We run soft PVC slipper and mat workshops, and pour the backing layer into open aluminium moulds by hand.
We want a floor-standing machine that moves a row of paste outlets over each mould and fills it, and that feeds the moulds itself.

1. Volume is 120 machines a year. The price aim is 7,500 US dollars each, without our paste tank.
2. Moulds are 250 mm long, 200, 300 or 400 mm wide, 20 to 50 mm high, and up to 8 kg filled. They are laid on by hand at the right and leave at the left, onto an oven infeed 765 mm above the floor.
3. Nine outlets, switched singly, are set by hand from 32 mm apart to 300 mm over all. Each must reach the whole mould.
4. The vertical axis must carry 6 kg, outlets included.
5. Travel over the mould is 600 mm/s, with return to a point within 0.1 mm.
6. Our tank gives paste of 1 Pa s at up to 0.6 MPa. All outlets together must pour 120 g/s.
7. Supply is 220 V through an IEC C14 inlet, 1.85 kW at most, and air at 0.4 to 0.6 MPa.
8. Floor space is 1,300 mm wide and 1,400 mm deep, door shut, with everything at the ends of its travel. Mass is at most 220 kg, and two people must be able to roll it.
9. On a stop or power cut the head stays up, the paste shuts off, and the mould feed can be pushed back by hand. No opening over the moving feed may admit a finger.
10. Paste and plasticiser drip daily. What runs through the table must not reach the electrics.
11. We pay for repairs. One outlet must come off with hand tools while its neighbours stay put, and bearings and seals must be catalogue sizes.
12. The maker is a sheet-metal and machining shop. Its mills travel 1,050 mm, and there is no money for casting or moulding tools.

# The design

**What the moulds ask of the axes**

I put the outlets in a row along x, the direction in which the moulds travel. For outlets spread over 300 mm to reach all of a 250 mm mould, the head must travel 550 mm. I take 590 mm. Front to back, a 400 mm mould needs 400 mm, and I take 420. The tips go from 22 mm above the table, just over a 20 mm mould, to 92 mm, a stroke of 70.

Moulds queue. While one is pushed in, one filled mould still lies on the table and another is leaving it. The feed therefore moves 3 × 8 kg. At a friction of 0.5 that takes 24 × 9.81 × 0.5 = 118 N.

**Carrying the head without blocking the moulds**

| Choice | Taken | Alternative | Why it loses |
|---|---|---|---|
| Head support | beam behind the table, with a ram sliding forward over it | portal with a rail on each side of the table | its side rails cross the mould path at both ends |
| X and Y drive | ball screw 16 × 20 | ball screw with 10 mm lead | 2,000 rpm gives 333 mm/s; 600 is asked |
| Y motor | folded over the screw, 1:1 belt | in line with the screw | tail 128 mm further back: about 1,380 mm deep, with only 20 mm to spare |
| Mould feed | rodless cylinder under the table | rod cylinder behind the mould | a body of 450 mm or more behind the bar makes the machine over 1,580 mm wide |
| Feed power | air | fourth servo and screw | only two end positions are needed, so the price aim rules it out |

**Forces, axis by axis**

The moving masses are estimates: 29 kg on X, 22 kg on Y and 6 kg on Z.

| Axis | Needs | Has |
|---|---|---|
| X | 29 kg × 5 m/s² = 145 N | 1.27 × 2π × 0.9 / 0.02 = 359 N, 667 mm/s |
| Y | 22 kg × 5 m/s² = 110 N | 359 N, 667 mm/s |
| Z | 6 kg × (9.81 + 5) = 89 N | 0.64 × 2π × 0.9 / 0.005 = 724 N, 167 mm/s |
| Feed | 118 N | 25 mm bore at 0.4 MPa: 196 N |
| Needle | spring 30 N, seals about 10 N | 12.5 mm piston less 4 mm rod at 0.4 MPa: 44 N |

The X screw spans 691 mm. With a 13 mm core it whirls at about 1.51 × 10⁸ × 13 / 691² = 4,100 rpm, twice its running speed. Each long screw has an angular-contact pair at the driven end and one ball bearing at the other.

**A ram that reaches 586 mm past its bearings**

The ram is a channel of 6061-T6, 104 mm wide, with 20 mm legs and an 11 mm web (I about 428,000 mm⁴). At full reach the needles hang 586 mm ahead of the front guide blocks. The 6 kg head alone bends it by 59 × 586³ / (3 × 69,000 × 428,000) = 0.13 mm, and the ram's own weight adds to that. A few tenths in the gap over the mould don't matter for pouring, so a deeper section isn't worth its mass.

The ram runs on two 15 mm rails in four blocks, and the X carriage on two 20 mm rails. The X rails lie on one steel bed, 944 mm long, whose rail seats the maker's mills can cut in one set-up. A riser welded across the frame is faced after welding and carries the bed.

**Nine valves on one bar**

Each outlet is a needle valve that a spring shuts and air opens. The spring closes with 26 N. Paste at 0.6 MPa lifts the 4 mm needle with 7.5 N, and the seals take about 10 N. The seals are fluoroelastomer, because plasticiser swells nitrile. Each needle runs in a sintered bronze bush of catalogue size, 4 × 8 × 12 mm, which also keeps the needle's two rod rings in their grooves. It has a wider bore of its own, because a bush that filled the rings' 6.6 mm bore would have to be turned to order.

At 120 g/s, each 3 mm nozzle passes about 11 cm³/s. Over 25 mm of bore that costs 8 × 1 × 0.025 × 11 × 10⁻⁶ / (π × 0.0015⁴) = 0.14 MPa. The rest of the pressure is for the 16 mm hose, the distributor and the 8 mm tubes.

The holders are 28 mm wide, which leaves 4 mm between them at 32 mm spacing. To take one valve off, pull its two tubes, back out one M4 screw and draw the holder forward.

**Feeding moulds over a wet table**

Two 3 mm blades rise from the cylinder's carrier through 4 mm slots, too narrow for a finger, and carry the push bar. The bar passes the fences with 25 mm to spare. The rear fence is the datum for all moulds, and the front one has three positions.

A 400 mm mould is pushed off centre, but the near end of the bar is only 25 mm from its middle. The fences then hold it straight with about a tenth of the push.

The slots weaken the table across its span. The drip tray below them has walls 75 mm high, welded under the deck on both sides of the slots. If one wall carried three filled moulds alone, it would sag 235 × 680³ / (48 × 210,000 × 70,300) = 0.10 mm. The tray drains by a pipe through the floor.

**Made without casting or moulding tools**

| Pieces | Material | Process |
|---|---|---|
| Frame posts and rails | steel S235 | tube, sawn, drilled, welded, powder coated |
| Skins, deck, tray, door, hood, beam covers | steel DC01 | laser-cut; folded where needed |
| Beam bed | steel S235 | bright flat bar, milled, blackened |
| Table, saddle, bridge plate | aluminium 6061-T6 | milled from plate |
| Ram, supports, housings, mounts, Z slide | aluminium 6061-T6 | milled from bar or block |
| Push bar, blades | stainless 304 | sawn; laser-cut; welded together |
| Valve body, chamber, piston, cap | aluminium 6061-T6 | turned; chamber anodised |
| Nozzle, needle | stainless 303 | turned |
| Valve seat | PTFE | turned |

Rails, screws, servos, drives, the cylinder, air valves and all other bearings and seals are bought in catalogue sizes.

**Leads and hoses that follow the head**

Motor, encoder and switch leads and the air supply reach the ram through one 28 mm conduit. It slides through a guide on an arm of the carriage, which keeps it behind the beam. Paste and pilot tubes loop at the two sides of the head.

**What a stop does**

The stop button drops the contactor and the held 24 V rail. The Z brake falls in; it needs only 59 × 0.005 / 2π = 0.05 N m to hold 6 kg. The needles spring shut. The feed valve springs to its middle and vents both ends of the cylinder.

The stop button is on the console at the front right, 679 mm above the floor. At its lowest front right corner, run on to its buffers, the head passes 104 mm over the button; ISO 13854 asks 100 mm for a hand. How far the buffers give and the ram bends has to be worked out before release; if it is more than 4 mm, the console must go lower. A console level with the table would leave only 5 mm.

**Building and reaching it**

1. Weld the frame, face the riser, then coat it.
2. Fit feet, casters, air set and electrical plate.
3. Build the feed under the table on a bench, then set the table down.
4. Fit the X screw and motor to the beam bed, whose foot screws come from below; bolt the bed on, then fit the rails and carriage.
5. Build the ram on a bench and lower it on. The Y motor slides down in its slots to take the belt.
6. Fit the Z slide, covers, hood and valves; then the console, door, rear wall, cables and tubes.

The door and the screwed rear wall open the electrics.

**Check against the brief**

Sizes and mass are those of the model that follows, without the changes asked for below.

| Target | Verdict |
|---|---|
| 120 a year, no casting or moulding tools, 1,050 mm mills | met; longest milled piece 944 mm |
| 7,500 dollars | not costed; served by the air feed and by sheet and tube in the cabinet. Parts and labour have to be priced before release |
| Moulds, 765 mm infeed | met; the table's top is at 765 mm, and the lowest fixed point of the ram's nose passes 63 mm above it, 13 mm over the highest mould |
| Nine outlets, 32 to 300 mm, whole mould | met; the holders are 28 mm wide, travels of 590 and 420 mm cover the 550 and 400 mm needed, and each outlet has its own air valve |
| 6 kg on Z | met, 89 N of 724 N; the other 635 N far exceed what the slide itself adds |
| 600 mm/s | met, 667 |
| 0.1 mm return | to be tested |
| 120 g/s | to be tested; estimate 140 |
| 220 V, 1.85 kW | met at rated load: 1,000 W of motors and 120 W at 24 V, at 75 % efficiency, take about 1,490 W; the inlet is a C14 |
| Air at 0.4 MPa | feed met; needles to be tested, with 4 N to spare |
| 1,300 × 1,400 mm | met, about 1,170 × 1,255 |
| 220 kg, rolled by two | mass met, 197 kg; rolling to be tested. The casters take over when the feet are wound up 43 mm |
| Stop and power cut | provided for; to be tested |
| Finger gaps | met, 4 mm slots |
| Dry electrics | met for paste that runs through the blades' slots: the tray reaches at least 15 mm past them on every side. Seepage at the table's joints is to be tested |
| One outlet off alone, catalogue bearings and seals | outlet and bearings met; seals missed, because the valve seats are turned to order. A seat of catalogue size and its pocket in the nozzle have to be worked out before release, and the new seat's shut-off has to be tested |

What must change before release:

- The travel of the head, of the push bar, which presses with up to 295 N where moulds are laid on by hand, and of the ram's tail behind the machine, has no guard. The machine must bring its own, with an interlock that opens the stop circuit; how moulds pass it without letting an arm in, how its front leaves the stop button in reach, its price, and its fit in the 130 mm of width, 145 mm of depth and 23 kg that are left have to be worked out.

A trade-off I accept:

- The Y block screws hold in only 4.5 mm of thread, because the blocks are tapped 5 mm deep.

design.py (build123d, millimetres) builds the pieces and their assembly, and ends with product, the parts list, where each made piece names the folder of its shop programs. Its other words: bodies: what moves as one, the first standing still; joins: how the copies of a body hold; joints: a tree, each at 0 in the pose drawn; stops: copies that meet at the end of a range; couples: gears, screws, belts and cables; springs: their two ends; cables: drawn only; order: each copy with the way it comes from, and how far; show: about six seconds of the product at work; carries: the load of its use; yearly: how many are made in a year; spec: the ratings, loads, sizes and flows of such a product; drives: what moves each axis; tools: tool points with their payload; unit: two parts of one bought reducer or screw. Part 1 of 5:

FILE: design.py
"""Base-fill dispenser for soft PVC goods: three ball-screw axes, nine needle valves and a mould pusher."""

import math
from collections import namedtuple
from functools import cache

from build123d import *


UP, DOWN, FRONT, BACK, LEFT, RIGHT = (0, 0, 1), (0, 0, -1), (0, -1, 0), (0, 1, 0), (-1, 0, 0), (1, 0, 0)


def grid(us, vs):
    return [(u, v) for u in us for v in vs]


def both(size, centre=0):
    return (centre - size, centre + size)


def row(count, pitch, centre=0):
    return [centre + pitch * (k - (count - 1) / 2) for k in range(count)]


def moved(points, by):
    return [(u + by[0], v + by[1]) for u, v in points]


# Threads (pitch, tap drill) and the holes that screws pass through
G18, G38 = 9.73, 16.66  # ISO 228 G1/8 and G3/8
THREAD = {3: (0.5, 2.5), 4: (0.7, 3.3), 5: (0.8, 4.2), 6: (1, 5), 8: (1.25, 6.8), G18: (0.907, 8.8), 12: (1, 11), 14: (1, 13), G38: (1.337, 15.25)}
CLEAR = {3: 3.4, 4: 4.5, 5: 5.5, 6: 6.6, 8: 9}
SINK = {3: 6.5, 4: 7.5, 5: 9.5, 6: 11}
LEAD_IN = 0.5
DOWEL_D, DOWEL_L, SLIP = 4, 16, 0.02  # a dowel is pressed into one piece, and its hole in the other is SLIP larger
RIVET_NUT, RIVET_HEAD = {4: (6, 10), 5: (7, 11), 6: (9, 13)}, 3  # countersunk nuts for tube walls: hole, length as set
CLINCH, STUD_D = {3: (4.2, 6.3, 1.5), 4: (5.4, 7.9, 2)}, 5  # self-clinching nuts for sheet: hole, body, height

# Cabinet
WIDTH, BASE_Z, DECK_Z = 790, 135, 750
DEPTH = 730
SKIN, THIN, FLOOR_T, PLATE_T = 2, 1.5, 3, 8
POST, RAIL, TUBE_WALL = 50, 40, 3
BEAM_RAIL_W, BEAM_RAIL_WALL = 60, 4
FRAME_X, FRAME_TOP = WIDTH / 2 - SKIN, DECK_Z - SKIN
POST_X, POST_Y = FRAME_X - POST / 2, (SKIN + POST / 2, DEPTH - SKIN - POST / 2)
RAIL_X, RAIL_Y = FRAME_X - RAIL / 2, (SKIN + RAIL / 2, DEPTH - SKIN - RAIL / 2)
LOW_Z, TOP_Z = BASE_Z + RAIL / 2, FRAME_TOP - RAIL / 2
POST_L, LONG_L, CROSS_L = FRAME_TOP - BASE_Z, 2 * (FRAME_X - POST), 2 * (FRAME_X - RAIL)
SIDE_L = DEPTH - 2 * (SKIN + POST)
FLOOR_Z = BASE_Z + RAIL + FLOOR_T
UPRIGHT_L = FRAME_TOP - RAIL - FLOOR_Z
CROSS_Y, UPRIGHT_X = 420, (-290, 230)
SKIN_RETURN = 25
STIFFENER_Z, STIFFENER_LEG = 600, 30  # takes the pull on the handle
VENTS = grid(row(2, 110, 230), row(6, 16, 290))
REAR_SCREWS = grid(both(POST_X), row(3, 270, BASE_Z + POST_L / 2))
DECK_WINDOW = ((-332, 332), (225, 350))  # over the drip tray
TRAY_X, TRAY_Y, TRAY_H = both(340), (218, 357), 75
TRAY_Z, TRAY_HOLES_Z, TRAY_FRONT_HOLE = FRAME_TOP - TRAY_H, 730, 100
DRAIN, DRAIN_D, DRAIN_WALL, DRAIN_Z = (310, 290), 25, 1.5, 150  # ends under the floor, over a pot
FOOT_D, FOOT_NUT_Z = 80, 44
CASTER_X, CASTER_Y, CASTER_D, CASTER_H, CASTER_TRAIL = 305, 100, 75, 92, 22
CASTER_PLATE, CASTER_BOLTS = (95, 100), grid(both(36), both(26))

# Door and the fittings on the front
OPENING_X, OPENING_Z = (-340, 283), (FLOOR_Z, 540)
DOOR_GAP, DOOR_RIM = 2, 18
DOOR_W, DOOR_H = OPENING_X[1] - OPENING_X[0] - 2 * DOOR_GAP, OPENING_Z[1] - OPENING_Z[0] - 2 * DOOR_GAP
DOOR_X, DOOR_Z = sum(OPENING_X) / 2, sum(OPENING_Z) / 2
HINGE_X, HINGE_Y, HINGE_Z = OPENING_X[0] + 1, -4, both(135, DOOR_Z)
HINGE_L, HINGE_HOLE = 40, (12, 13)
POST_HINGE_SCREWS, DOOR_HINGE_SCREWS = ([(HINGE_X + s * HINGE_HOLE[0], z + dz) for z in HINGE_Z for dz in both(HINGE_HOLE[1])] for s in (-1, 1))
LATCH_X, LATCH_W, LATCH_L, LATCH_RISE = 219, 26, 84, 26
LATCH_Z = DOOR_Z + LATCH_RISE
LATCH_PLAY = 0.5
CAM_Y, CAM_T, CAM_W, CAM_SQUARE = DOOR_RIM + SKIN + LATCH_PLAY, 5, 24, 8
CAM_REACH = OPENING_X[1] - 4 - LATCH_X
PANEL_HOLE = 22.3  # IEC 60947 22 mm mounting hole
FITTING_X, SOCKET_Z, SWITCH_Z, INLET_Z = 320, 561, 442, 276
SOCKET_SCREWS, SWITCH_SCREWS, INLET_SCREWS = grid(both(12.5), [0]), grid(both(18), both(18)), grid(both(20), [0])
SOCKET_BODY, SWITCH_BODY, INLET_BODY = (19, 11), 36, (28, 31)  # D-sub 9 and IEC 60320 C14 cut-outs
JACK_HOLE, JACK_H, JACK_TAP, JACK_STUD = 3, 4.8, 4.3, 5  # D-sub jack posts, screwed into the skin
FRONT_NUTS = moved(SWITCH_SCREWS, (FITTING_X, SWITCH_Z)) + moved(INLET_SCREWS, (FITTING_X, INLET_Z))
HANDLE_X, HANDLE_Z, HANDLE_PITCH = -22, 640, 110
HANDLE_SCREWS = grid([HANDLE_X], both(HANDLE_PITCH / 2, HANDLE_Z))
PENDANT_X, PENDANT_Y, PENDANT_Z, PENDANT_T = 45, -12, 499, 30
KEYS = [(x, z) for z in row(7, -14.8, 67.5) for x in row(4, 16.8)]
KEY_KIND = "LLLD" * 4 + "CDDC" + "DDDD" + "CDDC"
HOOK_Z, HOOK_D, HOOK_HOLE, HOOK_IN, HOOK_OUT, HOOK_TIP, HOOK_R, HOOK_RISE = 716, 6, 6.2, 7, 10, 32, 12, 15
LEAD_FALL, LEAD_RISE = ((PENDANT_X, -27, 441), (67, -27, 339)), ((303, -72, 400), (FITTING_X, -72, SOCKET_Z))  # the runs of the pendant's lead that carry its ferrites

# Table, extension and console
TABLE_X, TABLE_Y, TABLE_T = (-397, 340), (-20, 440), 15
TABLE_Z = DECK_Z + TABLE_T
TABLE_SCREWS = grid(row(3, 300, -28), (RAIL_Y[0], CROSS_Y))
GROOVE_Y, GROOVE_W, GROOVE_DEPTH = (75, 138), 4, 1.5
CLAMP_SLOTS, CLAMP_SLOT = grid((-330, -284), [60]), (32, 8)
EXIT_X, EXIT_Y, EXIT_T, EXIT_SCREWS = (TABLE_X[0], -364), (228, 432), 5, grid([-379], (242, 302))
EXIT_GAP, EXIT_SEAT = 1.5, EXIT_T + 0.3  # the strip lies just under the table's face, so that a filled mould leaves level
FENCE_X, FENCE_W, FENCE_T, FENCE_LEAD, FENCE_SET = (-200, 290), 22, 5, (40, 6), 3  # side guides with a lead-in, set in slots
FENCE_Y, FENCE_PLAY, MOULD_WIDTHS = 403, 0.5, (200, 300, 400)  # the rear fence is the moulds' datum
FENCE_SCREWS = (-110, 200)
FENCE_ROWS = [FENCE_Y + FENCE_W / 2] + [FENCE_Y - width - FENCE_PLAY - FENCE_W / 2 for width in MOULD_WIDTHS]
EXT_X, EXT_Y, EXT_BOTTOM, EXT_INSET = (340.5, 578), (195, 395), 647, 2
EXT_SCREWS, EXT_END_SCREWS = grid([364], (245, 360)), grid([EXT_X[1] - 13], (235, 360))
EXT_BOX_SCREWS = grid((EXT_Y[0] - 12, EXT_Y[1] + 12), both(9, TOP_Z))
MOULD_SENSORS, SENSOR_SUNK = ((420, 303), (60, 245)), 0.3  # see a mould before the push bar, and under the needles
CONSOLE_X, CONSOLE_Z, CONSOLE_W, CONSOLE_D, CONSOLE_H = 409, 576, 132, 95, 90  # low enough for a hand between the stop button and the head
CONSOLE_FLAT, CONSOLE_KNEE, CONSOLE_LIP = 38, 23, 10
CONSOLE_SLOPE = math.degrees(math.atan2(CONSOLE_H - CONSOLE_KNEE, CONSOLE_D - CONSOLE_FLAT))
CONSOLE_SCREWS, CONSOLE_LEAD = [(-28, 30), (-28, 60), (-54, 60)], (-47, 20)
CONSOLE_PLATE, CONSOLE_PLATE_T = (120, (6, 82)), 4  # carries a hand's weight across the back wall to the screws
CONSOLE_WALL = THIN + CONSOLE_PLATE_T
LEAD_HOLE, LEAD_BUSH_L = 13, 62
PANEL_TOP_SCREWS, PANEL_LIP_SCREWS = grid((24, 50), [-12]), grid(both(48), [15])
BUTTONS, PROGRAM_KEYS = grid((-46.5, -10), [-18.5]), grid(row(4, 28, -4), row(4, 18, -46))

# Profile rails: rail, screw and block sizes of HGR20 with HGH20CA, HGR15 with HGH15CA, MGN12 with MGN12H
Guide = namedtuple("Guide", "w h pitch screw seat length holes block_w block_l block_h gap across along depth")
X_GUIDE = Guide(20, 17.5, 60, 5, 9, 790, 13, 44, 77.5, 30, 4.6, 32, 36, 6.5)
Y_GUIDE = Guide(15, 15, 60, 4, 9.7, 578, 10, 34, 61.4, 28, 4.3, 26, 26, 5)
Z_GUIDE = Guide(12, 8, 25, 3, 3.5, 135, 5, 27, 45.4, 13, 3, 20, 20, 4)

# Ball screw drives, measured along the screw from its support
Drive = namedtuple("Drive", "d lead journal end seat nut_d nut_l flange_d flange_w flange_t screws screw")
LONG_DRIVE = Drive(16, 20, 12, 10, 28, 28, 45, 48, 40, 10, grid(both(13.4), both(13.4)), 5)
Z_DRIVE = Drive(12, 5, 10, 8, 26, 22, 27, 42, 30, 8, grid(both(13.9), both(8)), 4)
AXIS_H, FOOT_SCREWS, FOOT_GRIP = 32, both(12), 6
SUPPORT_W, SUPPORT_T, SUPPORT_SCREW, PAIR_W, PAIR_HOLE = 40, 22, 7, 16, 22.5
RETAINER_T, RETAINER_SCREWS, PINCH = 5, grid(both(14), both(14)), 0.3  # the bearing pair stands proud, so that the retainer clamps it
TAIL_T, TAIL_BEARING = 14, (10, 26, 8)
TAIL_L, TAIL_FOOT, TAIL_SCREW, TAIL_WAY = 36, 16, 23, (12, 5)  # the foot takes the buffer's blow, and the switches' leads run under it
HOUSING_L, HOUSING_H, HOUSING_SCREWS = LONG_DRIVE.nut_l, 29, grid(both(12), (20, 34))
MOUNT_W, MOUNT_T, MOUNT_SCREW, MOUNT_HOLE = 64, 16, 11, 34
MOTOR_W, MOTOR_L, BRAKE_MOTOR_L, MOTOR_PILOT, MOTOR_SHAFT, MOTOR_FLANGE = 60, 105, 108, 50, (14, 30), 7  # 60 mm servo flange
MOTOR_SCREWS = grid(both(35 * math.sqrt(0.5)), both(35 * math.sqrt(0.5)))
MOTOR_FACE, COUPLING_AT, COUPLING_L, SCREW_END = 84, 35, 35, 50
MOTOR_PLUG = 88
SUPPORT_DOWELS, MOUNT_DOWELS = grid(FOOT_SCREWS, [16]), grid(both(18), [-5])  # keep motor and screw in line
FOOT_DOWELS = SUPPORT_DOWELS + moved(MOUNT_DOWELS, (0, MOTOR_FACE))
HUB_D, HUB_SLIT, HUB_SCREW, COUPLING_HUBS = 30, 1, (10.5, 4), (7, 28)  # slit hubs; an M4 screw clamps 8 N m or more, against 3.8 at the motor's peak
BUFFER_L, BUFFER_BACK, BUFFER_HOLE, BUFFER_PAD, BUFFER_SCREWS = 15, 3, 27, 17, [(-14, -14), (14, 14)]  # 500 mm2 of pads stop a full-speed overrun, 12 J, in 5 mm
OVERTRAVEL, Z_OVERTRAVEL = 8, 4  # from each end of a stroke to its buffer; a switch trips on the way
END_ROOM = OVERTRAVEL + BUFFER_L
SENSOR_H, SENSOR_EYE = 7, 15  # the middle of a switch's sensing face lies SENSOR_EYE ahead of its screw
SENSOR_AT = SENSOR_EYE - 3  # the ball nut's flange covers it from 3 mm past the stroke's end until the buffer is fully pressed
SERVO_RPM, SCREW_EFFICIENCY = 2000, 0.9

# X axis
X_STROKE, X_MID, HEAD_X = 590, -38, -54
X_ENDS = both(X_STROKE / 2, X_MID)
BEAM_X, BEAM_Y, BEAM_W, BEAM_TOP = (-472, 488), 640, 140, 864
TROUGH_Z, TROUGH_H, COVER_LIP, END_T, END_BEVEL = DECK_Z + 5, 74, 13, 8, 3
RISER_Y, RISER_T = (580, DEPTH), TROUGH_Z - FRAME_TOP  # welded across both rear tubes, then faced parallel to the table's seat
BED_W, BED_T, BED_STEP, X_RAIL_Y, X_BLOCK_X = 130, 15, 2, both(44), both(41)
BED_X, BED_Z = (BEAM_X[0] + END_T, BEAM_X[1] - END_T), TROUGH_Z + SKIN
BED_TOP = BED_Z + BED_T
END_H = BEAM_TOP - THIN - BED_Z
END_PLAY = 0.5  # on each side, for the trough's bends and coat
END_W = BEAM_W - 2 * (SKIN + END_PLAY)
BEAM_BOLTS, BOLT_GRIP = grid(row(6, 2 * X_GUIDE.pitch, X_MID + X_GUIDE.pitch / 2), X_RAIL_Y), 6.5  # under the rails, between their screws
END_SCREWS, BEAM_COVER_SCREWS = grid(both(20), [7]), both(45)
X_RAIL_SCREWS = grid(row(X_GUIDE.holes, X_GUIDE.pitch, X_MID), X_RAIL_Y)
X_AXIS_Z, X_HOUSING = BED_TOP + AXIS_H, -40
X_TAIL, X_SUPPORT = X_ENDS[0] + X_HOUSING - LONG_DRIVE.flange_t - END_ROOM, X_ENDS[1] + X_HOUSING + HOUSING_L + END_ROOM
X_SENSORS = (X_ENDS[0] + X_HOUSING - LONG_DRIVE.flange_t + SENSOR_AT, X_ENDS[1] + X_HOUSING - SENSOR_AT)
X_FOOT_DOWELS = [(X_SUPPORT + along, across) for across, along in FOOT_DOWELS]
X_FOOT_SCREWS, X_TAIL_SCREWS = grid((X_SUPPORT + SUPPORT_SCREW, X_SUPPORT + MOTOR_FACE - MOUNT_SCREW), FOOT_SCREWS), grid([X_TAIL - TAIL_SCREW], FOOT_SCREWS)
BEAM_GLANDS, GLAND_SIZES, GROMMET_HOLE = (-449, X_SUPPORT + MOTOR_FACE + MOTOR_PLUG), (16, 20), 22  # for the switches' and the motor's leads
COVER_RIB = (930, 30, 10)  # keeps the cover off the saddle when someone leans on it
CARRIAGE_L, CARRIAGE_W, SADDLE_T, CHEEK, BRIDGE_T = 160, 190, 15, 22, 12
SADDLE_Z, X_BLOCK_TOP = X_AXIS_Z + HOUSING_H, BED_TOP - BED_STEP + X_GUIDE.block_h
BRIDGE_Z = SADDLE_Z + SADDLE_T + CHEEK
BRIDGE_TOP = BRIDGE_Z + BRIDGE_T
SPACER_W, SPACER_SCREWS = 44, [(x + dx, dy) for x in X_BLOCK_X for dx, dy in grid(both(X_GUIDE.along / 2), both(X_GUIDE.across / 2))]
X_BLOCK_SCREWS = [(x, y + dy) for y in X_RAIL_Y for x, dy in SPACER_SCREWS]
X_HOUSING_SCREWS = [(X_HOUSING + along, across) for across, along in HOUSING_SCREWS]
CHEEK_Y, CHEEK_SCREWS, CHEEK_DOWEL = both((CARRIAGE_W - CHEEK) / 2), both(70), (8, 40)
ARM_T, ARM_SCREWS, GUIDE_AT, GUIDE_D = 4, grid((-30, 45), CHEEK_Y[1:]), (240, 190), 40  # carries the conduit behind the beam and the X motor's leads, and travels with it
ARM = [(-45, 73), (100, 73), (GUIDE_AT[0] + 30, GUIDE_AT[1] - 32), (GUIDE_AT[0] + 30, GUIDE_AT[1] + 30), (GUIDE_AT[0] - 25, GUIDE_AT[1] + 30), (45, 120), (-45, 100)]

# Y axis: a ram that slides over the carriage, measured from its nose
Y_STROKE, RAM_Y, RAM_L, RAM_W, RAM_LEG, RAM_WEB, RAM_STEP = 420, 530, 580, 104, 20, 11, 2
RAM_Z, Y_AXIS_Z = BRIDGE_TOP + Y_GUIDE.block_h, BRIDGE_TOP + HOUSING_H
WEB_Z = Y_AXIS_Z + AXIS_H
RAM_H = WEB_Z + RAM_WEB - RAM_Z
Y_RAIL_X, Y_BLOCK_Y, Y_HOUSING = both(42), (46, 114), END_ROOM + LONG_DRIVE.flange_t
RAM_INSIDE, RAM_SHOULDER = RAM_W / 2 - RAM_LEG, Y_RAIL_X[1] - Y_GUIDE.w / 2  # each rail lies against a shoulder
RAM_HALF = [(RAM_INSIDE, RAM_H - RAM_WEB), (RAM_INSIDE, -RAM_STEP), (RAM_SHOULDER, -RAM_STEP), (RAM_SHOULDER, 0), (RAM_W / 2, 0), (RAM_W / 2, RAM_H)]
RAM_SECTION = RAM_HALF + [(-x, z) for x, z in RAM_HALF[::-1]]
Y_SUPPORT = Y_HOUSING + HOUSING_L + Y_STROKE + END_ROOM
Y_MOTOR, BRACKET_W, BRACKET_T, BRACKET_FOOT, BRACKET_TOP = Y_SUPPORT + 28, 72, 4, 40, 127
BRACKET_SCREWS, BRACKET_SLOTS = grid(both(26), (-32, -16)), (-4, 1)  # the motor is lowered to put the belt on, and raised to tension it
Y_RAIL_SCREWS = grid(Y_RAIL_X, row(Y_GUIDE.holes, Y_GUIDE.pitch, RAM_L / 2))
Y_BLOCK_SCREWS = [(x + dx, y + dy + RAM_Y - BEAM_Y) for x, y in grid(Y_RAIL_X, Y_BLOCK_Y) for dx, dy in grid(both(Y_GUIDE.across / 2), both(Y_GUIDE.along / 2))]
Y_BLOCK_GRIP = 7.5  # the screws end 0.5 short of the floor of the blocks' M4 x 5 threads, and their heads lie 0.5 clear of the cheek
Y_HOUSING_SCREWS = [(across, RAM_Y - BEAM_Y + Y_HOUSING + along) for across, along in HOUSING_SCREWS]
Y_SENSORS, Y_SENSOR_LEADS = (Y_HOUSING - LONG_DRIVE.flange_t + SENSOR_AT, Y_HOUSING + Y_STROKE - SENSOR_AT), (75, 420)
PULLEY_D, PULLEY_HUB, PULLEY_W, BELT_PITCH, PULLEY_TEETH, BELT_L = 30.7, 9, 14, 5, 20, 285  # HTD 5M
BELT_CENTRES, PULLEY_Y = (BELT_L - PULLEY_TEETH * BELT_PITCH) / 2, Y_SUPPORT + COUPLING_AT
Y_SCREW_END, Y_MOTOR_Z = COUPLING_AT + PULLEY_HUB + PULLEY_W, Y_AXIS_Z + BELT_CENTRES - RAM_Z
BELT_NOTCH = (48, PULLEY_Y + PULLEY_HUB - 3)
RAM_COVER_Z, RAM_COVER_TOP, RAM_COVER_SCREWS = 14, 132, grid(row(3, 240, RAM_L / 2 + 15), [30])
RAM_COVER_FOOT, BELT_GUARD = -23, (46, 56, 22)  # width, length and top of the trough round the lower pulley
ISLAND_Y, ISLAND_PITCH, ISLAND_SCREWS = 150, 16, grid(both(14), both(84))
ISLAND_LEAD, PASTE_PORT, CONDUIT_AT, CONDUIT_HOLE = 290, 470, (420, 72), 32.5
COUPLING_SCREWS = grid(both(20), [0])
RAM_COVER_NUTS = moved(ISLAND_SCREWS, (0, ISLAND_Y)) + moved(COUPLING_SCREWS, (0, PASTE_PORT))

# Z axis and hood
Z_STROKE, NOSE_T, NOSE_Z = 70, 12, (848, 1100)
HOOD_W, HOOD_Y, HOOD_Z, HOOD_BEVEL, HOOD_SEAM = 144, (445, 570), (1011, 1166), 23, 36
NOSE_W, NOSE_Y = HOOD_W - 2 * THIN, RAM_Y - NOSE_T
HOOD_SCREWS = (1025, 1085)
COMB_Y, COMB_H, COMB_T, COMB_FOOT, COMB_PITCH, COMB_SLOT, COMB_ROOT = 472, 23, 4, 20, 13.4, 9, 8
COMB_SECTION = [(0, 0), (COMB_FOOT, 0), (COMB_FOOT, COMB_T), (COMB_T, COMB_T), (COMB_T, COMB_H), (0, COMB_H)]
COMB_W, COMB_SCREWS = 9 * COMB_PITCH + 4.4, grid(both(45), [13])
Z_AXIS_Y, Z_SUPPORT, Z_SCREW_END = NOSE_Y - AXIS_H, 958, 828
Z_RAIL_X, Z_BLOCK_Z, Z_RAIL_SEAT = both(42), 952.5, (14, 1)  # each rail lies against the inner wall of a groove
Z_RAIL_Z = Z_BLOCK_Z - Z_STROKE / 2
Z_RAIL_SCREWS = grid(Z_RAIL_X, row(Z_GUIDE.holes, Z_GUIDE.pitch, Z_RAIL_Z))
Z_FOOT_SCREWS = grid(FOOT_SCREWS, (Z_SUPPORT + SUPPORT_SCREW, Z_SUPPORT + MOTOR_FACE - MOUNT_SCREW))
Z_FOOT_DOWELS = moved(FOOT_DOWELS, (0, Z_SUPPORT))
Z_BUFFER, Z_BUFFERS, LUG_W = (10, 10, 5), grid(both(6.5), [-6]), 26  # diameter, length and stud; two above and two below a lug on the slide
LUG_Z = (NOSE_Z[0] + Z_STROKE + Z_OVERTRAVEL + Z_BUFFER[1], Z_SUPPORT - Z_OVERTRAVEL - Z_BUFFER[1])
STOP_W, STOP_T, STOP_REACH, STOP_SCREWS = 30, 5, 11, grid(both(7), [NOSE_T / 2])
Z_SENSORS, Z_SENSOR_LEADS = [(21, 934), (-21, 875)], [(25, 990), (-25, 990)]
NOSE_SCREWS, NOSE_GRIP, NOSE_DOWELS = grid(Y_RAIL_X, [930]) + grid(both(24), [WEB_Z + RAM_WEB / 2]), 5, grid(both(11), [WEB_Z + RAM_WEB / 2])
SLIDE_W, SLIDE_T, SLIDE_H, SLIDE_Z, SLIDE_GAP = 116, 44, 70, 905, Z_GUIDE.block_h - Z_RAIL_SEAT[1]
SLIDE_Y, SLIDE_NOTCH, FLANGE_SEAT = NOSE_Y - SLIDE_GAP - SLIDE_T, (52, LUG_Z[1] - SLIDE_Z), (46, 40)
Z_NUT_Z = LUG_Z[1] - Z_DRIVE.flange_t
Z_BLOCK_SCREWS = [(x + dx, Z_BLOCK_Z - SLIDE_Z + dz) for x in Z_RAIL_X for dx, dz in grid(both(Z_GUIDE.across / 2), both(Z_GUIDE.along / 2))]
FACE_T, FACE_H, FACE_SCREWS = 10, 95, grid(Z_RAIL_X, (10, Z_BLOCK_Z - SLIDE_Z))
FLAG_AT = 5  # from a flag's middle to its sensing face at the stroke's end: it covers the face 1.5 mm on, and still at the buffer
FLAGS = [(x, z - SENSOR_EYE - SLIDE_Z + down) for (x, z), down in zip(Z_SENSORS, (-FLAG_AT, Z_STROKE + FLAG_AT))]  # steel screw heads that the switches see

# Valve bar, holders and paste distributor
BAR_L, BAR_H, BAR_T, BAR_Z, BAR_SCREWS = 404, 22, 12, 962.5, both(20.5)
BAR_TRACK, BAR_GROOVE = (5, 1), (3, 1)
BAR_Y = SLIDE_Y - FACE_T - BAR_T
VALVE_X, VALVE_Y, TIP_Z = (-162, -117, -66, -3, 35, 68, 99, 129, 160), 410, 857  # slid along the bar to suit the mould
HOLDER_W, HOLDER_NOSE, HOLDER_JAW, HOLDER_Z = 28, 18, 11, both(18)
HOLDER_BACK = BAR_Y - VALVE_Y
HOLDER_HALF = [(8, -HOLDER_NOSE), (HOLDER_W / 2, -12), (HOLDER_W / 2, 4), (5, HOLDER_BACK + HOLDER_JAW)]  # the taper lets the paste tubes pass
HOLDER_OUTLINE = HOLDER_HALF + [(-x, y) for x, y in HOLDER_HALF[::-1]]
MANIFOLD_X, MANIFOLD_W, MANIFOLD_T, MANIFOLD_Z = -119, 60, 32, (870, 1044)
MANIFOLD_BORE, OUTLETS = 20, row(9, 15, 970)
MANIFOLD_SCREWS = grid([24], (915, 930))

# Needle valve, measured up from its tip
VALVE_D, BARREL_D, CHAMBER_Z, BODY_Z, SHOULDER_Z, BARREL_TOP, CAP_H = 22, 16, 16, 66, 142, 196, 6
TIP_D, TIP_L, TIP_BORE, COLLAR_D, COLLAR_FLATS = 5, 9, 3, 14, 12
SEAT_Z, SEAT_D, SPIGOT_L, SPIGOT_TAP, RELIEF = 26, 5.5, 8, 9.6, 2
SEAT_RING, SEAT_TIGHT = (7, 4), 0.08  # a soft seat, pressed into the nozzle
SPIGOT_D, DOG_Z, DOG, DOG_TIP = 14, 70.5, (2.5, 2), 5  # the chamber is piloted in the body, and a dog-point screw keeps their ports in line
ROD_D, BORE_D, ROOM_D, GLAND_D, GLAND_Z, LIFT = 4, 12.5, 8, 6.6, (68, 84), 3  # the rings are squeezed 13 %
PASTE_Z, PASTE_FLAT, AIR_Z, AIR_FLAT, BORE_FLOOR = 46, 9, 136, 10, 132
PISTON_Z, PISTON_H, PISTON_BOSS, PISTON_GROOVE = 140, 8, (6, 15), (9.9, 3, 5)
NEEDLE_Z, NEEDLE_STUB = SEAT_Z - SEAT_D / 2 + 1, 6
SPRING_D, SPRING_WIRE, SPRING_COILS, SPRING_FREE = 9.5, 1.1, 18, 62  # shuts with 26 N, against 7.5 N of paste at 0.6 MPa and 10 N of seals
SPRING_L = BARREL_TOP - SPIGOT_L - PISTON_Z - PISTON_H
BUSH_D, BUSH_L, RING_CORD = 8, 12, 1.5
BUSH_SEAT, BUSH_Z = BUSH_D + 0.1, both(BUSH_L / 2 + 0.1, sum(GLAND_Z) / 2)  # the bush lies between two steps, and keeps the rings in the grooves behind them
PASTE_SWIVEL = 22
PASTE_ELBOW, AIR_ELBOW, HOSE_ELBOW = (G18, 5.5, 8, 14, 15, 18), (5, 4, 4, 9, 9, 13), (G38, 6, 16, 25, 20, 28)  # thread, its length, tube, barrel, height, reach

# Mould pusher: a rodless cylinder of 196 N at 0.4 MPa draws the push bar by two blades that run under the table's face
PUSH_STROKE, PUSH_HOME, PUSH_X, PUSH_Y = 450, 544, 294, 303  # from behind a 250 mm mould on the extension, until all nine needles reach all of it
PUSH_END = PUSH_HOME - PUSH_STROKE
PUSH_BAR_L, PUSH_BAR_W, PUSH_BAR_T, PUSH_GAP = 150, 20, 8, 0.5  # passes the fences with 25 mm for a finger
CYLINDER_BORE, CYLINDER_W, CYLINDER_L, CYLINDER_CAP = 25, 40, PUSH_STROKE + 200, 22
CYLINDER_Z, CYLINDER_ENDS, REED_X = DECK_Z - CYLINDER_W / 2, both((CYLINDER_L - CYLINDER_CAP) / 2), both(PUSH_STROKE / 2)
CYLINDER_SCREWS = grid(CYLINDER_ENDS, both(13))
CARRIER_X, CARRIER_L, CARRIER_T, CARRIER_SCREWS = PUSH_X - PUSH_END - PUSH_STROKE / 2, 100, 14, grid(both(18, 15), both(10))
SLOT_Y, DRAWBAR_T, DRAWBAR_WAY = both(35, PUSH_Y), 3, 12  # slots and grooves are too narrow for a finger
SLIDER_X, SLIDER_W, SLIDER_H = (-10, 40), SLOT_Y[1] - SLOT_Y[0] - DRAWBAR_T, 15
SLIDER_Z = CYLINDER_Z - CYLINDER_W / 2 - CARRIER_T - SLIDER_H
SLOT_X = (SLIDER_X[0] - PUSH_STROKE / 2 - 5, SLIDER_X[1] + PUSH_STROKE / 2 + 5)
DRAWBAR_HEEL, DRAWBAR_SCREWS = 8, grid(both(17, sum(SLIDER_X) / 2), [SLIDER_H / 2])
TRAY_REAR_HOLES, EXT_LEAD = CYLINDER_ENDS + both(282), (PUSH_Y, 682)

# Electrical plate, measured on its face from its middle
GEAR_W, GEAR_H, GEAR_T, GEAR_X, GEAR_Z = 560, 340, 3, sum(UPRIGHT_X) / 2, DOOR_Z
GEAR_SCREWS = grid([x - GEAR_X for x in UPRIGHT_X], both(150))
DRIVES, DRIVE_SCREWS = grid(row(3, 58, -160), [75]), grid([0], both(80))
DRIVE_PLUGS = {"encoder": (8, 52, 24), "command": (8, 18, 34), "motor": (-10, -22, 30), "supply": (-10, -56, 30), "earth": (8, -65, 12)}
CONTROLLER, CONTROLLER_SCREWS = (10, 95), grid(both(68), both(35))
BOARD, BOARD_W, BOARD_H, BOARD_T, BOARD_SCREWS, STANDOFF_L = (180, 70), 140, 76, 1.6, grid(both(65), both(33)), 12
DIN_V, DIN_L, DIN_SCREWS = -95, 440, row(3, 210)  # EN 60715 35 x 7.5 rail
CONTACTOR_U, FILTER_U, EARTH_BLOCK_U, SUPPLY_U, TERMINALS_U, BREAKER_U, EARTH = -160, -80, -25, 30, 100, 165, (215, -145)
LUG_T, LUG_L = 0.8, 18
FLOOR_STUDS, DOOR_STUD, REAR_STUD = [(260, 110), (260, 170), (-325, 110), (-150, 660)], (50 - DOOR_W / 2, 10), (-150, 240)
AIR_SET_Z, AIR_SET_SCREWS = 600, both(10)
FAN, FAN_SCREWS, FAN_SLOTS = (-210, 560), grid(both(52.5), both(52.5)), row(9, 12)
REGULATOR, REGULATOR_SCREWS = (-40, 420), grid(both(17), [45])
REAR_CONDUIT, REAR_GLANDS, AIR_GROMMET = (130, 560), [(-310, 680), (300, 660)], (40, 420)


# Features that many pieces share


def xy(points, z):
    return [(x, y, z) for x, y in points]


def xz(points, y):
    return [(x, y, z) for x, z in points]


def yz(points, x):
    return [(x, y, z) for y, z in points]


def at(points, way=UP):
    """A place on each point, with its z along way."""
    across = RIGHT if abs(way[0]) < 0.5 else BACK
    return [Plane(p, x_dir=Vector(across) - Vector(way).normalized() * Vector(across).dot(Vector(way).normalized()), z_dir=way).location for p in points]


def block(x, y, z, mode=Mode.ADD):
    """A box: each size is a length about the origin, or (from, to)."""
    spans = [both(s / 2) if isinstance(s, (int, float)) else sorted(s) for s in (x, y, z)]
    with Locations(tuple(sum(s) / 2 for s in spans)):
        Box(*(b - a for a, b in spans), mode=mode)


def boss(points, way, d, length, mode=Mode.ADD):
    with Locations(*at(points, way)):
        Cylinder(d / 2, length, align=(Align.CENTER, Align.CENTER, Align.MIN), mode=mode)


def disc(d, z0, z1, mode=Mode.ADD):
    boss([(0, 0, z0)], UP, d, z1 - z0, mode)


def drill(points, way, d, depth):
    """Holes in a face that looks along way."""
    boss(points, tuple(-v for v in way), d, depth, Mode.SUBTRACT)


def funnel(points, way, d0, d1, below=0):
    """A 90 degree countersink or lead-in, from d0 down to d1."""
    with Locations(*(p * Pos(0, 0, -below) for p in at(points, way))):
        Cone(d1 / 2, d0 / 2, (d0 - d1) / 2, align=(Align.CENTER, Align.CENTER, Align.MAX), mode=Mode.SUBTRACT)


def tap(points, way, d, depth):
    """Blind threads, drilled three pitches deeper."""
    pitch, core = THREAD[d]
    drill(points, way, d, depth)
    drill(points, way, core, depth + 3 * pitch)


def pointed(points, way, d, depth):
    """Blind holes that end in the drill's point."""
    drill(points, way, d, depth)
    with Locations(*(p * Pos(0, 0, -depth) for p in at(points, way))):
        Cone(0, d / 2, 0.3 * d, align=(Align.CENTER, Align.CENTER, Align.MAX), mode=Mode.SUBTRACT)


def counterbore(points, way, d, thickness, grip):
    drill(points, way, CLEAR[d], thickness)
    drill(points, way, SINK[d], thickness - grip)


def countersink(points, way, d, thickness):
    drill(points, way, CLEAR[d], thickness)
    funnel(points, way, 2.24 * d, CLEAR[d])


def rivet_holes(points, way, d):
    hole = RIVET_NUT[d][0]
    drill(points, way, hole, TUBE_WALL)
    funnel(points, way, hole + RIVET_HEAD, hole)


def seat(points, way, d, depth):
    drill(points, way, d, depth)
    funnel(points, way, d + 2 * LEAD_IN, d)


def outline(plane, points, radius=0):
    with BuildSketch(plane) as face:
        Polygon(*points, align=None)
        if radius:
            fillet(face.vertices(), radius)
    return face.sketch


def rounded(plane, points, w, h, radius):
    """Rectangles with round corners; slots if the radius is half a side."""
    with BuildSketch(plane) as face:
        with Locations(*points):
            if radius == min(w, h) / 2:
                SlotOverall(max(w, h), min(w, h), rotation=90 * (h > w))
            else:
                RectangleRounded(w, h, radius)
    return face.sketch


def hexagon(z, flats):
    with BuildSketch(Plane.XY.offset(z)) as face:
        RegularPolygon(flats / 2, 6, major_radius=False)
    return face.sketch


def folded(plane, corners, t):
    """Section of a folded sheet: corners of one face, the metal to their left, bends with an inside radius of t."""
    points = [Vector(*c) for c in corners]
    ways = [(b - a).normalized() for a, b in zip(points, points[1:])]
    lefts = [Vector(-w.Y, w.X) for w in (ways[0], *ways, ways[-1])]
    others = [p + (a + b) * (t / (1 + a.dot(b))) for p, a, b in zip(points, lefts, lefts[1:])]
    with BuildSketch(plane) as face:
        Polygon(*points, *others[::-1], align=None)
        for point, other, a, b in zip(points[1:], others[1:], ways, ways[1:]):
            outer, inner = (point, other) if a.cross(b).Z > 0 else (other, point)
            fillet(face.vertices().sort_by_distance(outer)[0], 2 * t)
            fillet(face.vertices().sort_by_distance(inner)[0], t)
    return face.sketch


def section(profile):
    """Half section of a turned piece from (diameter, z) points."""
    return outline(Plane.XZ, [(d / 2, z) for d, z in profile])


def across_x(x):
    return Plane.YZ.offset(x)


def across_y(y):
    return Plane.XZ.offset(-y)


def tube(plane, w, h, length, wall=TUBE_WALL):
    extrude(rounded(plane, [(0, 0)], w, h, 1.5 * wall), length / 2, both=True)
    extrude(rounded(plane, [(0, 0)], w - 2 * wall, h - 2 * wall, 0.5 * wall), length / 2, both=True, mode=Mode.SUBTRACT)


def frame_rail(length, w=RAIL, wall=TUBE_WALL):
    """A frame tube along x, with a vent for welding underneath."""
    tube(Plane.YZ, w, RAIL, length, wall)
    drill([(0, 0, -RAIL / 2)], DOWN, CLEAR[4], wall)


# Frame


def on_post(points, x):
    """Places in the machine's x and z, on the front of the post that stands at x."""
    return xz(moved(points, (-x, -BASE_Z - POST_L / 2)), -POST / 2)


def make_hinge_post():
    with BuildPart() as part:
        tube(Plane.XY, POST, POST, POST_L)
        drill(on_post(POST_HINGE_SCREWS, -POST_X), FRONT, 3, TUBE_WALL)
    return part.part


def make_console_post():
    place = (CONSOLE_X, CONSOLE_Z)
    with BuildPart() as part:
        tube(Plane.XY, POST, POST, POST_L)
        rivet_holes(on_post(moved(CONSOLE_SCREWS, place), POST_X), FRONT, 5)
        drill(on_post(moved([CONSOLE_LEAD], place), POST_X), FRONT, LEAD_HOLE, POST)
    return part.part


def make_rear_post():
    with BuildPart() as part:
        tube(Plane.XY, POST, POST, POST_L)
        rivet_holes(on_post(REAR_SCREWS[3:], POST_X), FRONT, 5)
    return part.part


def make_long_rail():
    with BuildPart() as part:
        frame_rail(LONG_L)
    return part.part


def make_front_rail():
    with BuildPart() as part:
        frame_rail(LONG_L)
        rivet_holes([(x, 0, RAIL / 2) for x, _ in TABLE_SCREWS[::2]], UP, 6)
        drill([(PENDANT_X, -RAIL / 2, HOOK_Z - TOP_Z)], FRONT, HOOK_HOLE, TUBE_WALL)
    return part.part


def make_side_rail():
    with BuildPart() as part:
        frame_rail(SIDE_L)
    return part.part


def make_extension_rail():
    with BuildPart() as part:
        frame_rail(SIDE_L)
        rivet_holes([(y - DEPTH / 2, RAIL_X - x, RAIL / 2) for x, y in EXT_SCREWS], UP, 6)
        rivet_holes(xz(moved(EXT_BOX_SCREWS, (-DEPTH / 2, -TOP_Z)), -RAIL / 2), FRONT, 5)
    return part.part


def make_floor_rail():
    with BuildPart() as part:
        frame_rail(CROSS_L)
    return part.part


def make_table_rail():
    with BuildPart() as part:
        frame_rail(CROSS_L)
        rivet_holes([(x, 0, RAIL / 2) for x, _ in TABLE_SCREWS[::2]], UP, 6)
    return part.part


def make_beam_rail():
    with BuildPart() as part:
        frame_rail(CROSS_L, BEAM_RAIL_W, BEAM_RAIL_WALL)
    return part.part


def make_upright():
    middle = FLOOR_Z + UPRIGHT_L / 2
    with BuildPart() as part:
        tube(Plane.XY, RAIL, RAIL, UPRIGHT_L)
        rivet_holes([(0, -RAIL / 2, GEAR_Z + v - middle) for _, v in GEAR_SCREWS[:2]], FRONT, 5)
        rivet_holes([(x, -RAIL / 2, AIR_SET_Z - middle) for x in AIR_SET_SCREWS], FRONT, 4)
    return part.part


def make_foot_plate():
    with BuildPart() as part:
        extrude(rounded(Plane.XY, [(0, 0)], POST, POST, 1.5 * TUBE_WALL), PLATE_T)
        drill([(0, 0, PLATE_T)], UP, 17.5, PLATE_T)
    return part.part


def make_caster_plate():
    x1, y0, notch = FRAME_X - RAIL - CASTER_X, SKIN + RAIL - CASTER_Y, POST - RAIL + 1
    x0, y1 = x1 - CASTER_PLATE[0], y0 + CASTER_PLATE[1]
    with BuildPart() as part:
        block((x0, x1), (y0, y1), PLATE_T)
        block((x1 - notch, x1), (y0, y0 + notch), PLATE_T, Mode.SUBTRACT)
        drill(xy(CASTER_BOLTS, PLATE_T / 2), UP, 6, PLATE_T)
    return part.part


def make_floor():
    inner = DEPTH - 2 * SKIN
    with BuildPart() as part:
        block(2 * FRAME_X, inner, (0, FLOOR_T))
        with Locations(*grid(both(FRAME_X), both(inner / 2))):
            Box(2 * POST + 1, 2 * POST + 1, 2 * FLOOR_T, mode=Mode.SUBTRACT)
        drill(xy(moved(FLOOR_STUDS, (0, -DEPTH / 2)), FLOOR_T), UP, STUD_D, FLOOR_T)
        drill(xy(moved([DRAIN], (0, -DEPTH / 2)), FLOOR_T), UP, DRAIN_D + 0.3, FLOOR_T)
    return part.part


# Skins and door; the skins' heights are the machine's


def make_front_skin():
    half, console = WIDTH / 2, (CONSOLE_X, CONSOLE_Z)
    with BuildPart() as part:
        extrude(folded(Plane.XY.offset(BASE_Z), [(-half, SKIN_RETURN), (-half, 0), (half, 0), (half, SKIN_RETURN)], SKIN), POST_L)
        block(OPENING_X, (0, SKIN), OPENING_Z, Mode.SUBTRACT)
        drill(xz(POST_HINGE_SCREWS, 0), FRONT, CLEAR[3], SKIN)
        drill(xz(HANDLE_SCREWS, 0), FRONT, CLEAR[6], SKIN)
        drill(xz(moved(CONSOLE_SCREWS, console), 0), FRONT, CLEAR[5], SKIN)
        drill([(PENDANT_X, 0, HOOK_Z)], FRONT, HOOK_HOLE, SKIN)
        drill(xz(moved([CONSOLE_LEAD], console), 0), FRONT, LEAD_HOLE + 1, SKIN)
        drill([(FITTING_X, 0, SWITCH_Z)], FRONT, SWITCH_BODY + 0.5, SKIN)
        for z, (w, h) in ((SOCKET_Z, SOCKET_BODY), (INLET_Z, INLET_BODY)):
            extrude(rounded(Plane.XZ, [(FITTING_X, z)], w + 0.4, h + 0.4, 2), -SKIN, mode=Mode.SUBTRACT)
        drill(xz(moved(SOCKET_SCREWS, (FITTING_X, SOCKET_Z)), 0), FRONT, JACK_HOLE, SKIN)
        drill(xz(FRONT_NUTS, 0), FRONT, CLINCH[3][0], SKIN)
    return part.part


def make_front_stiffener():
    top = STIFFENER_Z + STIFFENER_LEG
    with BuildPart() as part:
        extrude(folded(Plane.YZ, [(SKIN + STIFFENER_LEG, top), (SKIN, top), (SKIN, STIFFENER_Z)], SKIN), LONG_L / 2, both=True)
    return part.part


def side_skin():
    block((0, SKIN), (SKIN_RETURN, DEPTH - SKIN), (BASE_Z, FRAME_TOP))
    extrude(rounded(Plane.YZ, VENTS, 90, 6, 3), SKIN, mode=Mode.SUBTRACT)


def make_left_skin():
    with BuildPart() as part:
        side_skin()
    return part.part


def make_right_skin():
    with BuildPart() as part:
        side_skin()
        drill(yz(EXT_BOX_SCREWS, SKIN), RIGHT, CLEAR[5], SKIN)
        drill(yz([EXT_LEAD], SKIN), RIGHT, GROMMET_HOLE, SKIN)
    return part.part


def make_rear_skin():
    with BuildPart() as part:
        block(WIDTH, (-SKIN, 0), (BASE_Z, FRAME_TOP))
        drill(xz(REAR_SCREWS, 0), BACK, CLEAR[5], SKIN)
        drill(xz(moved(FAN_SCREWS, FAN), 0), BACK, CLEAR[4], SKIN)
        for dz in FAN_SLOTS:
            extrude(rounded(Plane.XZ, [(FAN[0], FAN[1] + dz)], round(2 * math.sqrt(57**2 - dz**2)), 7, 3.5), SKIN, mode=Mode.SUBTRACT)
        drill(xz(moved(REGULATOR_SCREWS, REGULATOR), 0), BACK, CLINCH[4][0], SKIN)
        drill(xz([REAR_STUD], 0), BACK, STUD_D, SKIN)
        drill(xz([REAR_CONDUIT], 0), BACK, CONDUIT_HOLE, SKIN)
        for place, d in zip(REAR_GLANDS, GLAND_SIZES):
            drill(xz([place], 0), BACK, d + 0.5, SKIN)
        drill(xz([AIR_GROMMET], 0), BACK, GROMMET_HOLE, SKIN)
    return part.part


def make_deck():
    with BuildPart() as part:
        block(WIDTH, (0, RISER_Y[0]), (0, SKIN))
        fillet(part.edges().filter_by(Axis.Z).group_by(Axis.Y)[0], 2 * SKIN)
        block(*DECK_WINDOW, (0, SKIN), Mode.SUBTRACT)
        drill(xy(TABLE_SCREWS + EXT_SCREWS, SKIN), UP, RIVET_NUT[6][0], SKIN)
    return part.part


def make_drip_tray():
    front, back = TRAY_Y
    with BuildPart() as part:
        extrude(folded(across_x(TRAY_X[0]), [(front, TRAY_H), (front, 0), (back, 0), (back, TRAY_H)], SKIN), TRAY_X[1] - TRAY_X[0])
        drill([(x, back, TRAY_HOLES_Z - TRAY_Z) for x in TRAY_REAR_HOLES], BACK, GROMMET_HOLE, SKIN)
        drill([(TRAY_FRONT_HOLE, front, TRAY_HOLES_Z - TRAY_Z)], FRONT, GROMMET_HOLE, SKIN)
        drill(xy([DRAIN], 0), DOWN, DRAIN_D - 2 * DRAIN_WALL, SKIN)
    return part.part


def make_tray_end():
    with BuildPart() as part:
        block(SKIN, TRAY_Y, (0, TRAY_H))
        fillet(part.edges().filter_by(Axis.X).group_by(Axis.Z)[0], 2 * SKIN)
    return part.part


def make_drain_pipe():
    with BuildPart() as part:
        disc(DRAIN_D, 0, TRAY_Z - DRAIN_Z)
        disc(DRAIN_D - 2 * DRAIN_WALL, 0, TRAY_Z - DRAIN_Z, Mode.SUBTRACT)
    return part.part


def make_door():
    w, h, relief = DOOR_W / 2, DOOR_H / 2, 2 * THIN + 1
    with BuildPart() as part:
        extrude(folded(Plane.XY, [(-w, DOOR_RIM), (-w, 0), (w, 0), (w, DOOR_RIM)], THIN), h - relief, both=True)
        extrude(folded(Plane.YZ, [(DOOR_RIM, h), (0, h), (0, -h), (DOOR_RIM, -h)], THIN), w - relief, both=True)
        drill(xz(moved(DOOR_HINGE_SCREWS, (-DOOR_X, -DOOR_Z)), 0), FRONT, CLINCH[3][0], THIN)
        drill(xy([DOOR_STUD], -h), DOWN, STUD_D, THIN)
        drill([(LATCH_X - DOOR_X, 0, LATCH_RISE)], FRONT, PANEL_HOLE, THIN)
    return part.part


def make_door_stop():
    with BuildPart() as part:
        extrude(folded(Plane.XY, [(-14, DOOR_RIM), (0, DOOR_RIM), (0, SKIN), (20, SKIN)], SKIN), 20, both=True)
    return part.part


def make_latch_cam():
    with BuildPart() as part:
        extrude(rounded(Plane.XY, [((CAM_REACH - 14) / 2, 0)], CAM_REACH + 14, CAM_W, 6), CAM_T)
        block(CAM_SQUARE + 0.2, CAM_SQUARE + 0.2, (0, CAM_T), Mode.SUBTRACT)
    return part.part


HOOK_WAY = (0, -math.cos(math.radians(HOOK_RISE)), math.sin(math.radians(HOOK_RISE)))
HOOK_KNEE = (0, -HOOK_OUT - HOOK_R * HOOK_WAY[2], HOOK_R * (1 + HOOK_WAY[1]))


def make_pendant_hook():
    with BuildPart() as part:
        boss([(0, HOOK_IN, 0)], FRONT, HOOK_D, HOOK_IN + HOOK_OUT)
        with BuildSketch(across_y(-HOOK_OUT)):
            Circle(HOOK_D / 2)
        revolve(axis=Axis((0, -HOOK_OUT, HOOK_R), LEFT), revolution_arc=HOOK_RISE)
        boss([HOOK_KNEE], HOOK_WAY, HOOK_D, HOOK_TIP)
    return part.part


# Table, extension and console


def mould_sensor_hole(place):
    drill(xy([place], TABLE_T), UP, 12, TABLE_T)


def make_table():
    top, exit_l = Plane.XY.offset(TABLE_T), EXIT_X[1] + EXIT_GAP - EXIT_X[0]
    with BuildPart() as part:
        block(TABLE_X, TABLE_Y, (0, TABLE_T))
        for y in GROOVE_Y + SLOT_Y:
            block(TABLE_X, both(GROOVE_W / 2, y), (TABLE_T - GROOVE_DEPTH, TABLE_T), Mode.SUBTRACT)
        for y in SLOT_Y:
            block((0, TABLE_X[1]), both(GROOVE_W / 2, y), (TABLE_T - DRAWBAR_WAY, TABLE_T), Mode.SUBTRACT)
        extrude(rounded(Plane.XY, grid([sum(SLOT_X) / 2], SLOT_Y), SLOT_X[1] - SLOT_X[0], GROOVE_W, GROOVE_W / 2), TABLE_T, mode=Mode.SUBTRACT)
        extrude(rounded(Plane.XY, CLAMP_SLOTS, *CLAMP_SLOT, CLAMP_SLOT[1] / 2), TABLE_T, mode=Mode.SUBTRACT)
        extrude(rounded(top, [(EXIT_X[0], sum(EXIT_Y) / 2)], 2 * exit_l, EXIT_Y[1] - EXIT_Y[0] + 2 * EXIT_GAP, 6), -EXIT_SEAT, mode=Mode.SUBTRACT)
        drill(xy(EXIT_SCREWS, TABLE_T), UP, 5, TABLE_T)
        countersink(xy(TABLE_SCREWS, TABLE_T), UP, 6, TABLE_T)
        countersink(xy(moved(CYLINDER_SCREWS, (0, PUSH_Y)), TABLE_T), UP, 5, TABLE_T)
        tap(xy(grid(FENCE_SCREWS, FENCE_ROWS), TABLE_T), UP, 5, 9)
        mould_sensor_hole(MOULD_SENSORS[1])
    return part.part


def make_exit_strip():
    with BuildPart() as part:
        block(EXIT_X, EXIT_Y, (0, EXIT_T))
        fillet(part.edges().filter_by(Axis.Z).group_by(Axis.X)[-1], 6 - EXIT_GAP)
        countersink(xy(EXIT_SCREWS, EXIT_T), UP, 5, EXIT_T)
    return part.part


def make_fence():
    """It guides with the edge that looks to -y."""
    (left, right), half = FENCE_X, FENCE_W / 2
    with BuildPart() as part:
        extrude(outline(Plane.XY, [(left, -half), (right - FENCE_LEAD[0], -half), (right, FENCE_LEAD[1] - half), (right, half), (left, half)], 2), FENCE_T / 2, both=True)
        extrude(rounded(Plane.XY, grid(FENCE_SCREWS, [0]), CLEAR[5], CLEAR[5] + 2 * FENCE_SET, CLEAR[5] / 2), FENCE_T / 2, both=True, mode=Mode.SUBTRACT)
    return part.part


def make_extension_plate():
    with BuildPart() as part:
        block(EXT_X, EXT_Y, (0, TABLE_T))
        for y in SLOT_Y:
            block(EXT_X, both(GROOVE_W / 2, y), (TABLE_T - DRAWBAR_WAY, TABLE_T), Mode.SUBTRACT)
        counterbore(xy(EXT_SCREWS, TABLE_T), UP, 6, TABLE_T, 8)
        countersink(xy(EXT_END_SCREWS, TABLE_T), UP, 4, TABLE_T)
        mould_sensor_hole(MOULD_SENSORS[0])
    return part.part

def make_extension_box():
    """Its origin lies in the plane of the machine's front, on the side wall, level with the box's underside."""
    length, height, relief = EXT_X[1] - WIDTH / 2, DECK_Z - EXT_BOTTOM, 2 * SKIN + 1
    y0, y1, ear = EXT_Y[0] + EXT_INSET, EXT_Y[1] - EXT_INSET, 24
    with BuildPart() as part:
        extrude(folded(across_x(relief + SKIN), [(y0, height), (y0, 0), (y1, 0), (y1, height)], SKIN), length - 2 * relief - SKIN)
        extrude(folded(across_y(y1 - relief), [(0, 0), (length, 0), (length, height), (length - 22, height)], SKIN), y1 - y0 - 2 * relief)
        for y in (y0, y1 - SKIN):
            block((0, length - SKIN - 0.3), (y, y + SKIN), (relief + SKIN, height))
            block((0, relief + SKIN), (y, y + SKIN), (height - RAIL - 2 * SKIN, height), Mode.SUBTRACT)
        ears = Plane.XY.offset(height - RAIL - SKIN)
        extrude(folded(ears, [(20, y0 + SKIN), (0, y0 + SKIN), (0, y0 - ear)], SKIN), RAIL + SKIN)
        extrude(folded(ears, [(0, y1 + ear), (0, y1 - SKIN), (20, y1 - SKIN)], SKIN), RAIL + SKIN)
        drill(yz(moved(EXT_BOX_SCREWS, (0, -EXT_BOTTOM)), SKIN), RIGHT, CLEAR[5], SKIN)
        drill(xy(moved(EXT_END_SCREWS, (-WIDTH / 2, 0)), height), UP, CLINCH[4][0], SKIN)
    return part.part


CONSOLE_FACE = Plane((0, -CONSOLE_FLAT, CONSOLE_H), x_dir=RIGHT, z_dir=(0, -math.sin(math.radians(CONSOLE_SLOPE)), math.cos(math.radians(CONSOLE_SLOPE))))


def make_console_panel():
    corners = [(0, CONSOLE_H), (-CONSOLE_FLAT, CONSOLE_H), (-CONSOLE_D, CONSOLE_KNEE), (-CONSOLE_D, CONSOLE_LIP)]
    with BuildPart() as part:
        extrude(folded(Plane.YZ, corners, THIN), CONSOLE_W / 2, both=True)
        drill(xy(BUTTONS, CONSOLE_H), UP, PANEL_HOLE, THIN)
        drill([CONSOLE_FACE.from_local_coords(p) for p in PROGRAM_KEYS], tuple(CONSOLE_FACE.z_dir), 7.2, THIN)
        drill(xy(PANEL_TOP_SCREWS, CONSOLE_H), UP, CLEAR[3], THIN)
        drill(xz(PANEL_LIP_SCREWS, -CONSOLE_D), FRONT, CLEAR[3], THIN)
    return part.part


def make_console_box():
    half, front, top, relief = CONSOLE_W / 2, THIN - CONSOLE_D, CONSOLE_H - THIN, 2 * THIN + 1
    cheek = [(front + 0.3, relief + THIN), (0, relief + THIN), (0, top - 0.3), (1.5 - CONSOLE_FLAT, top - 0.3), (front + 0.3, CONSOLE_KNEE - 1.5)]
    with BuildPart() as part:
        extrude(folded(Plane.YZ, [(front, CONSOLE_KNEE - 2), (front, 0), (0, 0), (0, top - 5)], THIN), half - relief, both=True)
        extrude(folded(across_x(12), [(0, top - 10), (0, top), (-20, top)], THIN), half - relief - 12)
        extrude(folded(across_y(-relief), [(-half, 10), (-half, 0), (half, 0), (half, 10)], THIN), -front - 2 * relief)
        for x in (-half, half - THIN):
            extrude(outline(across_x(x), cheek), THIN, dir=RIGHT)
        drill(xz(CONSOLE_SCREWS, 0), BACK, CLEAR[5], THIN)
        drill(xz([CONSOLE_LEAD], 0), BACK, LEAD_HOLE + 1, THIN)
        drill(xy(PANEL_TOP_SCREWS, top), UP, CLINCH[3][0], THIN)
        drill(xz(PANEL_LIP_SCREWS, front), FRONT, CLINCH[3][0], THIN)
    return part.part


def make_console_plate():
    with BuildPart() as part:
        block(CONSOLE_PLATE[0], (-CONSOLE_PLATE_T, 0), CONSOLE_PLATE[1])
        drill(xz(CONSOLE_SCREWS, 0), BACK, CLEAR[5], CONSOLE_PLATE_T)
        drill(xz([CONSOLE_LEAD], 0), BACK, LEAD_HOLE + 1, CONSOLE_PLATE_T)
    return part.part


# Beam and X carriage


def make_beam_riser():
    with BuildPart() as part:
        block(WIDTH, RISER_Y, (0, RISER_T))
        drill(xy(moved(BEAM_BOLTS, (0, BEAM_Y)), RISER_T), UP, 6, RISER_T)
    return part.part


def make_beam_trough():
    half = BEAM_W / 2
    with BuildPart() as part:
        extrude(folded(across_x(BEAM_X[0]), [(-half, TROUGH_H), (-half, 0), (half, 0), (half, TROUGH_H)], SKIN), BEAM_X[1] - BEAM_X[0])
        drill(xy(BEAM_BOLTS, SKIN), UP, CLEAR[6], SKIN)
        for x, d in zip(BEAM_GLANDS, GLAND_SIZES):
            drill([(x, half, X_AXIS_Z - TROUGH_Z)], BACK, d + 0.5, SKIN)
    return part.part


def make_beam_bed():
    shoulder = X_RAIL_Y[1] - X_GUIDE.w / 2
    with BuildPart() as part:
        block(BED_X, BED_W, (0, BED_T - BED_STEP))
        block(BED_X, 2 * shoulder, (0, BED_T))
        drill(xy(X_RAIL_SCREWS, 0), DOWN, X_GUIDE.screw, BED_T)
        counterbore(xy(BEAM_BOLTS, BED_T - BED_STEP), UP, 6, BED_T - BED_STEP, BOLT_GRIP)
        drill(xy(X_FOOT_DOWELS, BED_T), UP, DOWEL_D, BED_T)
        countersink(xy(X_FOOT_SCREWS, 0), DOWN, 5, BED_T)
        drill(xy(X_TAIL_SCREWS, BED_T), UP, 5, BED_T)
        tap(xy(grid(X_SENSORS, [0]), BED_T), UP, 3, 7)
        tap(yz(END_SCREWS, BED_X[0]), LEFT, 5, 10)
        tap(yz(END_SCREWS, BED_X[1]), RIGHT, 5, 10)
    return part.part


def make_beam_end():
    with BuildPart() as part:
        block(END_T, END_W, (0, END_H))
        chamfer(part.edges().filter_by(Axis.X), END_BEVEL)
        drill(yz(END_SCREWS, END_T / 2), RIGHT, CLEAR[5], END_T)
        tap(xy(grid([0], BEAM_COVER_SCREWS), END_H), UP, 4, 9)
    return part.part


def make_beam_cover():
    half = BEAM_W / 2
    with BuildPart() as part:
        extrude(folded(across_x(BEAM_X[0]), [(half, -COVER_LIP), (half, 0), (-half, 0), (-half, -COVER_LIP)], THIN), BEAM_X[1] - BEAM_X[0])
        drill(xy(grid((BED_X[0] - END_T / 2, BED_X[1] + END_T / 2), BEAM_COVER_SCREWS), 0), UP, CLEAR[4], THIN)
    return part.part


def make_cover_rib():
    with BuildPart() as part:
        block(*COVER_RIB[:2], (-COVER_RIB[2], 0))
    return part.part


def make_block_spacer():
    height = SADDLE_Z - X_BLOCK_TOP
    with BuildPart() as part:
        block(CARRIAGE_L - 20, SPACER_W, (0, height))
        drill(xy(SPACER_SCREWS, height), UP, CLEAR[5], height)
    return part.part
